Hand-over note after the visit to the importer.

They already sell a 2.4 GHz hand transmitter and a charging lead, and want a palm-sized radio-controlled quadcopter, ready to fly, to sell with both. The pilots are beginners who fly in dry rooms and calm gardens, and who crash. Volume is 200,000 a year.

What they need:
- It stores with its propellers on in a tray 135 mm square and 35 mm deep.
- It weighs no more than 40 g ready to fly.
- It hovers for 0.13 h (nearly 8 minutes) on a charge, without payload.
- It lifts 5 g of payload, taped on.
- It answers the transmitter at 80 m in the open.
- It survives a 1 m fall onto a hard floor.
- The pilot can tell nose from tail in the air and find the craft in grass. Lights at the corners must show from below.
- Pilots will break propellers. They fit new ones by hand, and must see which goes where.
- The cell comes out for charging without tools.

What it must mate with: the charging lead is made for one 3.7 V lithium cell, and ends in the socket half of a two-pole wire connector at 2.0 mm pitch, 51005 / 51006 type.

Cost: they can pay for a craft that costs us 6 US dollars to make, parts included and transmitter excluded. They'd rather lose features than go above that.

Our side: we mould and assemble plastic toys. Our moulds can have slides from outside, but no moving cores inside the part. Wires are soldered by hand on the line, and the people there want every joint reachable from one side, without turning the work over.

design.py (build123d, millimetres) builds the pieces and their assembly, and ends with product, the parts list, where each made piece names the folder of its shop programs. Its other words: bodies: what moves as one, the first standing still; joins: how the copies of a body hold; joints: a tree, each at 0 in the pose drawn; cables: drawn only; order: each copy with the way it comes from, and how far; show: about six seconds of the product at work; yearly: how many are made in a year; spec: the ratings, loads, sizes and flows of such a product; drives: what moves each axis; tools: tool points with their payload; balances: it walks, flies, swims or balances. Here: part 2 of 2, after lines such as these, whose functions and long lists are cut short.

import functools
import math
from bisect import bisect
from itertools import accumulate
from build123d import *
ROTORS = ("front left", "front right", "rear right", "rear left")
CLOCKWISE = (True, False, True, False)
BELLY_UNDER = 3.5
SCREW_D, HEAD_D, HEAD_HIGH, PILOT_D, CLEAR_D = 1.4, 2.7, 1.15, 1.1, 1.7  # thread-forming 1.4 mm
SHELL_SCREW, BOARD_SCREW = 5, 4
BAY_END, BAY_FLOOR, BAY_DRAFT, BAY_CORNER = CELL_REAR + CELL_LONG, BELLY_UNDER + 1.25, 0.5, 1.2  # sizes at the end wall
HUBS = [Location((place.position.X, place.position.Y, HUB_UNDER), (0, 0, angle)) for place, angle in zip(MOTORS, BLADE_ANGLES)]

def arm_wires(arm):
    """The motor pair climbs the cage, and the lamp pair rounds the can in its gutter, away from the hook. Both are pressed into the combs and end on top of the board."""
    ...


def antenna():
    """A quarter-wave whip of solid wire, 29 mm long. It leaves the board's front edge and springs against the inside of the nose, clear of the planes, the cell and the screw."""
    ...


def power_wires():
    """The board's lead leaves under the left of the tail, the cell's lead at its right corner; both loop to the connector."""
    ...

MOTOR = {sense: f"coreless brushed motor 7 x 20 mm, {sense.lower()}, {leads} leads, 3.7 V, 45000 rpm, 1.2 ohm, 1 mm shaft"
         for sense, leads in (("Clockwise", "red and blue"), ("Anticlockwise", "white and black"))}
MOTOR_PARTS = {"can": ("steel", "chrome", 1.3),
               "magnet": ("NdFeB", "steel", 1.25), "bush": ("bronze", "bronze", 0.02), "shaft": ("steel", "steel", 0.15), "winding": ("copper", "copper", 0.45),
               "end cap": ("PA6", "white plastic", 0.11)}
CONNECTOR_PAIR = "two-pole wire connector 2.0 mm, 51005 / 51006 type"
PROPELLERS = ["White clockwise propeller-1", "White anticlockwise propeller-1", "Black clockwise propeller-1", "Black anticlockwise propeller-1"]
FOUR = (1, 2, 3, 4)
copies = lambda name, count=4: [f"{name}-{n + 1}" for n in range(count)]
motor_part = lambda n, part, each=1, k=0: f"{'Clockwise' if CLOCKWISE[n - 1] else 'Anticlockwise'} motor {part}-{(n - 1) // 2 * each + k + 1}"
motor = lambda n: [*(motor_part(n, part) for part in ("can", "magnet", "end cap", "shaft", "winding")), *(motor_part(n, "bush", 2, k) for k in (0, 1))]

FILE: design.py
lamp_copy = lambda n: f"{'Blue' if n < 3 else 'Red'} lamp-{(n - 1) % 2 + 1}"  # blue at the nose, red at the tail
spin = lambda *turns: {name: round(360 * t) for name, t in zip(ROTORS, turns)}

product = {
    "name": "JD-385 mini quadcopter",
    "yearly": 200000,
    "pieces": {
        "Upper shell": {"folder": "upper_shell", "material": "PC/ABS", "finish": "#b5121b paint"},
        "Lower shell": {"folder": "lower_shell", "material": "PC/ABS", "finish": "black plastic"},
        "White clockwise propeller": {"folder": "clockwise_propeller", "material": "PP", "finish": "white plastic"},
        "Black clockwise propeller": {"folder": "clockwise_propeller", "material": "PP", "finish": "black plastic"},
        "White anticlockwise propeller": {"folder": "anticlockwise_propeller", "material": "PP", "finish": "white plastic"},
        "Black anticlockwise propeller": {"folder": "anticlockwise_propeller", "material": "PP", "finish": "black plastic"},
        "Foot": {"folder": "foot", "material": "rubber NR", "finish": "black rubber"},
        "Flight board": {"folder": "flight_board", "material": "FR4", "finish": "green"},
        "Cell pad": {"folder": "cell_pad", "material": "foam", "finish": "black rubber"},  # firm closed-cell EVA
        **{f"{sense} motor {part}": {"bought": name, "material": material, "finish": finish, "grams": grams}
           for sense, name in MOTOR.items() for part, (material, finish, grams) in MOTOR_PARTS.items()},
        "Blue lamp": {"bought": "blue LED 3 mm flangeless, 3 V 5 mA", "material": "epoxy", "finish": "clear", "grams": 0.05},
        "Red lamp": {"bought": "red LED 3 mm flangeless, 2 V 5 mA", "material": "epoxy", "finish": "clear", "grams": 0.05},
        "Lead sleeve": {"bought": "heat-shrink sleeve 0.8 mm", "material": "polyolefin", "finish": "black plastic", "grams": 0.001},
        # the protection board lies under the tape at the cell's rear and carries the thermistor, so the lead has two wires
        "Battery": {"bought": "LiPo pouch cell 7.4 x 18 x 30 mm, 3.7 V 240 mAh 25C (50C burst) with protection board and thermistor", "material": "aluminium foil", "finish": "aluminium", "grams": 7},
        "Power socket": {"bought": CONNECTOR_PAIR, "material": "PA6", "finish": "white plastic", "grams": 0.25},
        "Battery plug": {"bought": CONNECTOR_PAIR, "material": "PA6", "finish": "white plastic", "grams": 0.2},
        "Shell screw": {"bought": "TAPPING 1.4x5"},
        "Board screw": {"bought": "low pan-head tapping screw 1.4 x 4, head 2.5 x 0.5", "material": "steel", "finish": "zinc steel", "grams": 0.06,
                        "threads": [{"male": True, "d": SCREW_D, "pitch": -0.45, "from": [0, 0, 0], "to": [0, 0, -BOARD_SCREW]}]}},
    "bodies": {"frame": ["Lower shell-1"],
               **{f"{name} rotor": [motor_part(n, "shaft"), motor_part(n, "winding"), prop] for n, name, prop in zip(FOUR, ROTORS, PROPELLERS)}},
    # cans, lamps and propellers are pressed between crush ribs
    "joins": [["Upper shell-1", "Lower shell-1", "snap"],
              *[[pad, "Lower shell-1", "glue"] for pad in copies("Cell pad", 2)],
              ["Battery-1", "Lower shell-1", "rests"],  # it lies on the bay's floor; the two foam pads on its flanks keep it there with about 5 N of friction, and a hand pulls it out
              *[[part, "Lower shell-1", "press"] for n in FOUR for part in (motor_part(n, "can"), lamp_copy(n))],
              *[[foot, "Lower shell-1", "snap"] for foot in copies("Foot")],
              *[[f"Lead sleeve-{n}", lamp_copy(n), "crimp"] for n in FOUR],  # shrunk on by heat
              *[[prop, motor_part(n, "shaft"), "press"] for n, prop in zip(FOUR, PROPELLERS)]],
    "joints": [{"name": name, "type": "hinge", "on": "frame", "moves": f"{name} rotor", "at": list(hub.position), "axis": [0, 0, -1 if cw else 1]}
               for name, hub, cw in zip(ROTORS, HUBS, CLOCKWISE)],
    # Each rotor lifts 8.25 gf at 0.45 mN m and 0.70 A, and 16 gf at full throttle and 1.3 A. Peak is the stall torque at 3.1 A, and speed the motor's without load.
    "drives": [{"joint": name, "by": [motor_part(n, "can"), motor_part(n, "shaft")], "rated": 0.0008, "peak": 0.0022, "speed": 270000} for n, name in zip(FOUR, ROTORS)],
    "tools": [{"on": "Lower shell-1", "at": [0, 0, BELLY_UNDER], "payload_kg": 0.005}],  # it has no mount: this is what can be taped to the belly
    "balances": True,
    # VBAT: 3.7 V from the cell through the connector and the 1.2 mm lead to J1: 1.8 A in hover and 5.2 A at full throttle, of the cell's steady 6 A.
    # With 0.2 ohm in cell, connector and leads, four stalled motors draw 7.4 A, of the cell's 12 A in bursts; the board's copper bears each motor's full 3.1 A.
    # The controller ramps the throttle, and cuts the motors when the cell watch (R14, R15) sees the sag of a blocked rotor.
    # The connector is rated for about 2 A, which covers hover. With payload it takes a steady 2.3 A, and more in bursts, so its heating needs a test. Unplugging is the stop.
    # +3V0: regulator U4, 30 mA, for the controller U1, the gyro and accelerometer U2 and the radio U3, all on the board. The radio's whip is soldered to J7.
    # Motors: VBAT and the MOSFETs Q1 to Q4 (5 A each, with flyback diodes) on the pads J2 to J5, by the 30 AWG pair in each arm; red and white are plus.
    # Lamps: VBAT through a resistor each and the MOSFET Q5 on the small pads of J2 to J5, 5 mA each, by the enamelled pair in each arm. No brakes, no encoders.
    "cables": [*power_wires(), antenna(), *[wire for arm in range(4) for wire in arm_wires(arm)]],
    "order": [
        {"put": ["Lower shell-1"]},
        {"put": copies("Cell pad", 2), "from": [0, 0, 1], "travel": 12},
        # the board comes with its power lead and its antenna
        {"put": ["Flight board-1"], "from": [0, 0, 1], "travel": 15},
        {"put": copies("Board screw", 2), "from": [0, 0, 1], "travel": 15},
        *[{"group": f"lamp {n}", "steps": [{"put": [lamp_copy(n)]}, {"put": [f"Lead sleeve-{n}"], "from": [0, 0, 1], "travel": 6}]} for n in FOUR],
        *[{"put": [f"@lamp {n}"], "from": [0, 0, 1], "travel": 12} for n in FOUR],
        # each motor is pressed down to the floor of its cage, lead boss in the keyway; then all wires are pressed into the combs and soldered from above
        *[{"put": motor(n), "from": [0, 0, 1], "travel": 25} for n in FOUR],
        # the cover carries no wire, and slips over the cans
        {"put": ["Upper shell-1"], "from": [0, 0, 1], "travel": 25},
        {"put": copies("Shell screw", 3), "from": [0, 0, -1], "travel": 20},
        {"put": PROPELLERS, "from": [0, 0, 1], "travel": 10},
        {"put": copies("Foot"), "from": [0, 0, -1], "travel": 6},
        {"put": ["Battery-1"], "from": [-1, 0, -math.tan(math.radians(BAY_DRAFT))], "travel": 45},
        # the socket comes on the board's lead and the plug on the cell's; they are pushed together last and hang on those leads
        {"put": ["Power socket-1", "Battery plug-1"], "from": [-1, 0, 0], "travel": 15}],
    "show": [{"light": True, "seconds": 0.5}, {"move": spin(1, 1, 1, 1), "seconds": 1}, {"move": spin(5, 5, 5, 5), "seconds": 1.5, "steady": True},
             {"move": spin(7, 7, 9, 9), "seconds": 1, "steady": True}, {"move": spin(11, 9, 11, 13), "seconds": 1, "steady": True},
             {"move": spin(15, 11, 15, 15), "seconds": 1, "steady": True}],
    "spec": {"size": [None, None, 30], "grams": 33, "volts": 3.7, "watts": 6.8, "run_hours": 0.13}}
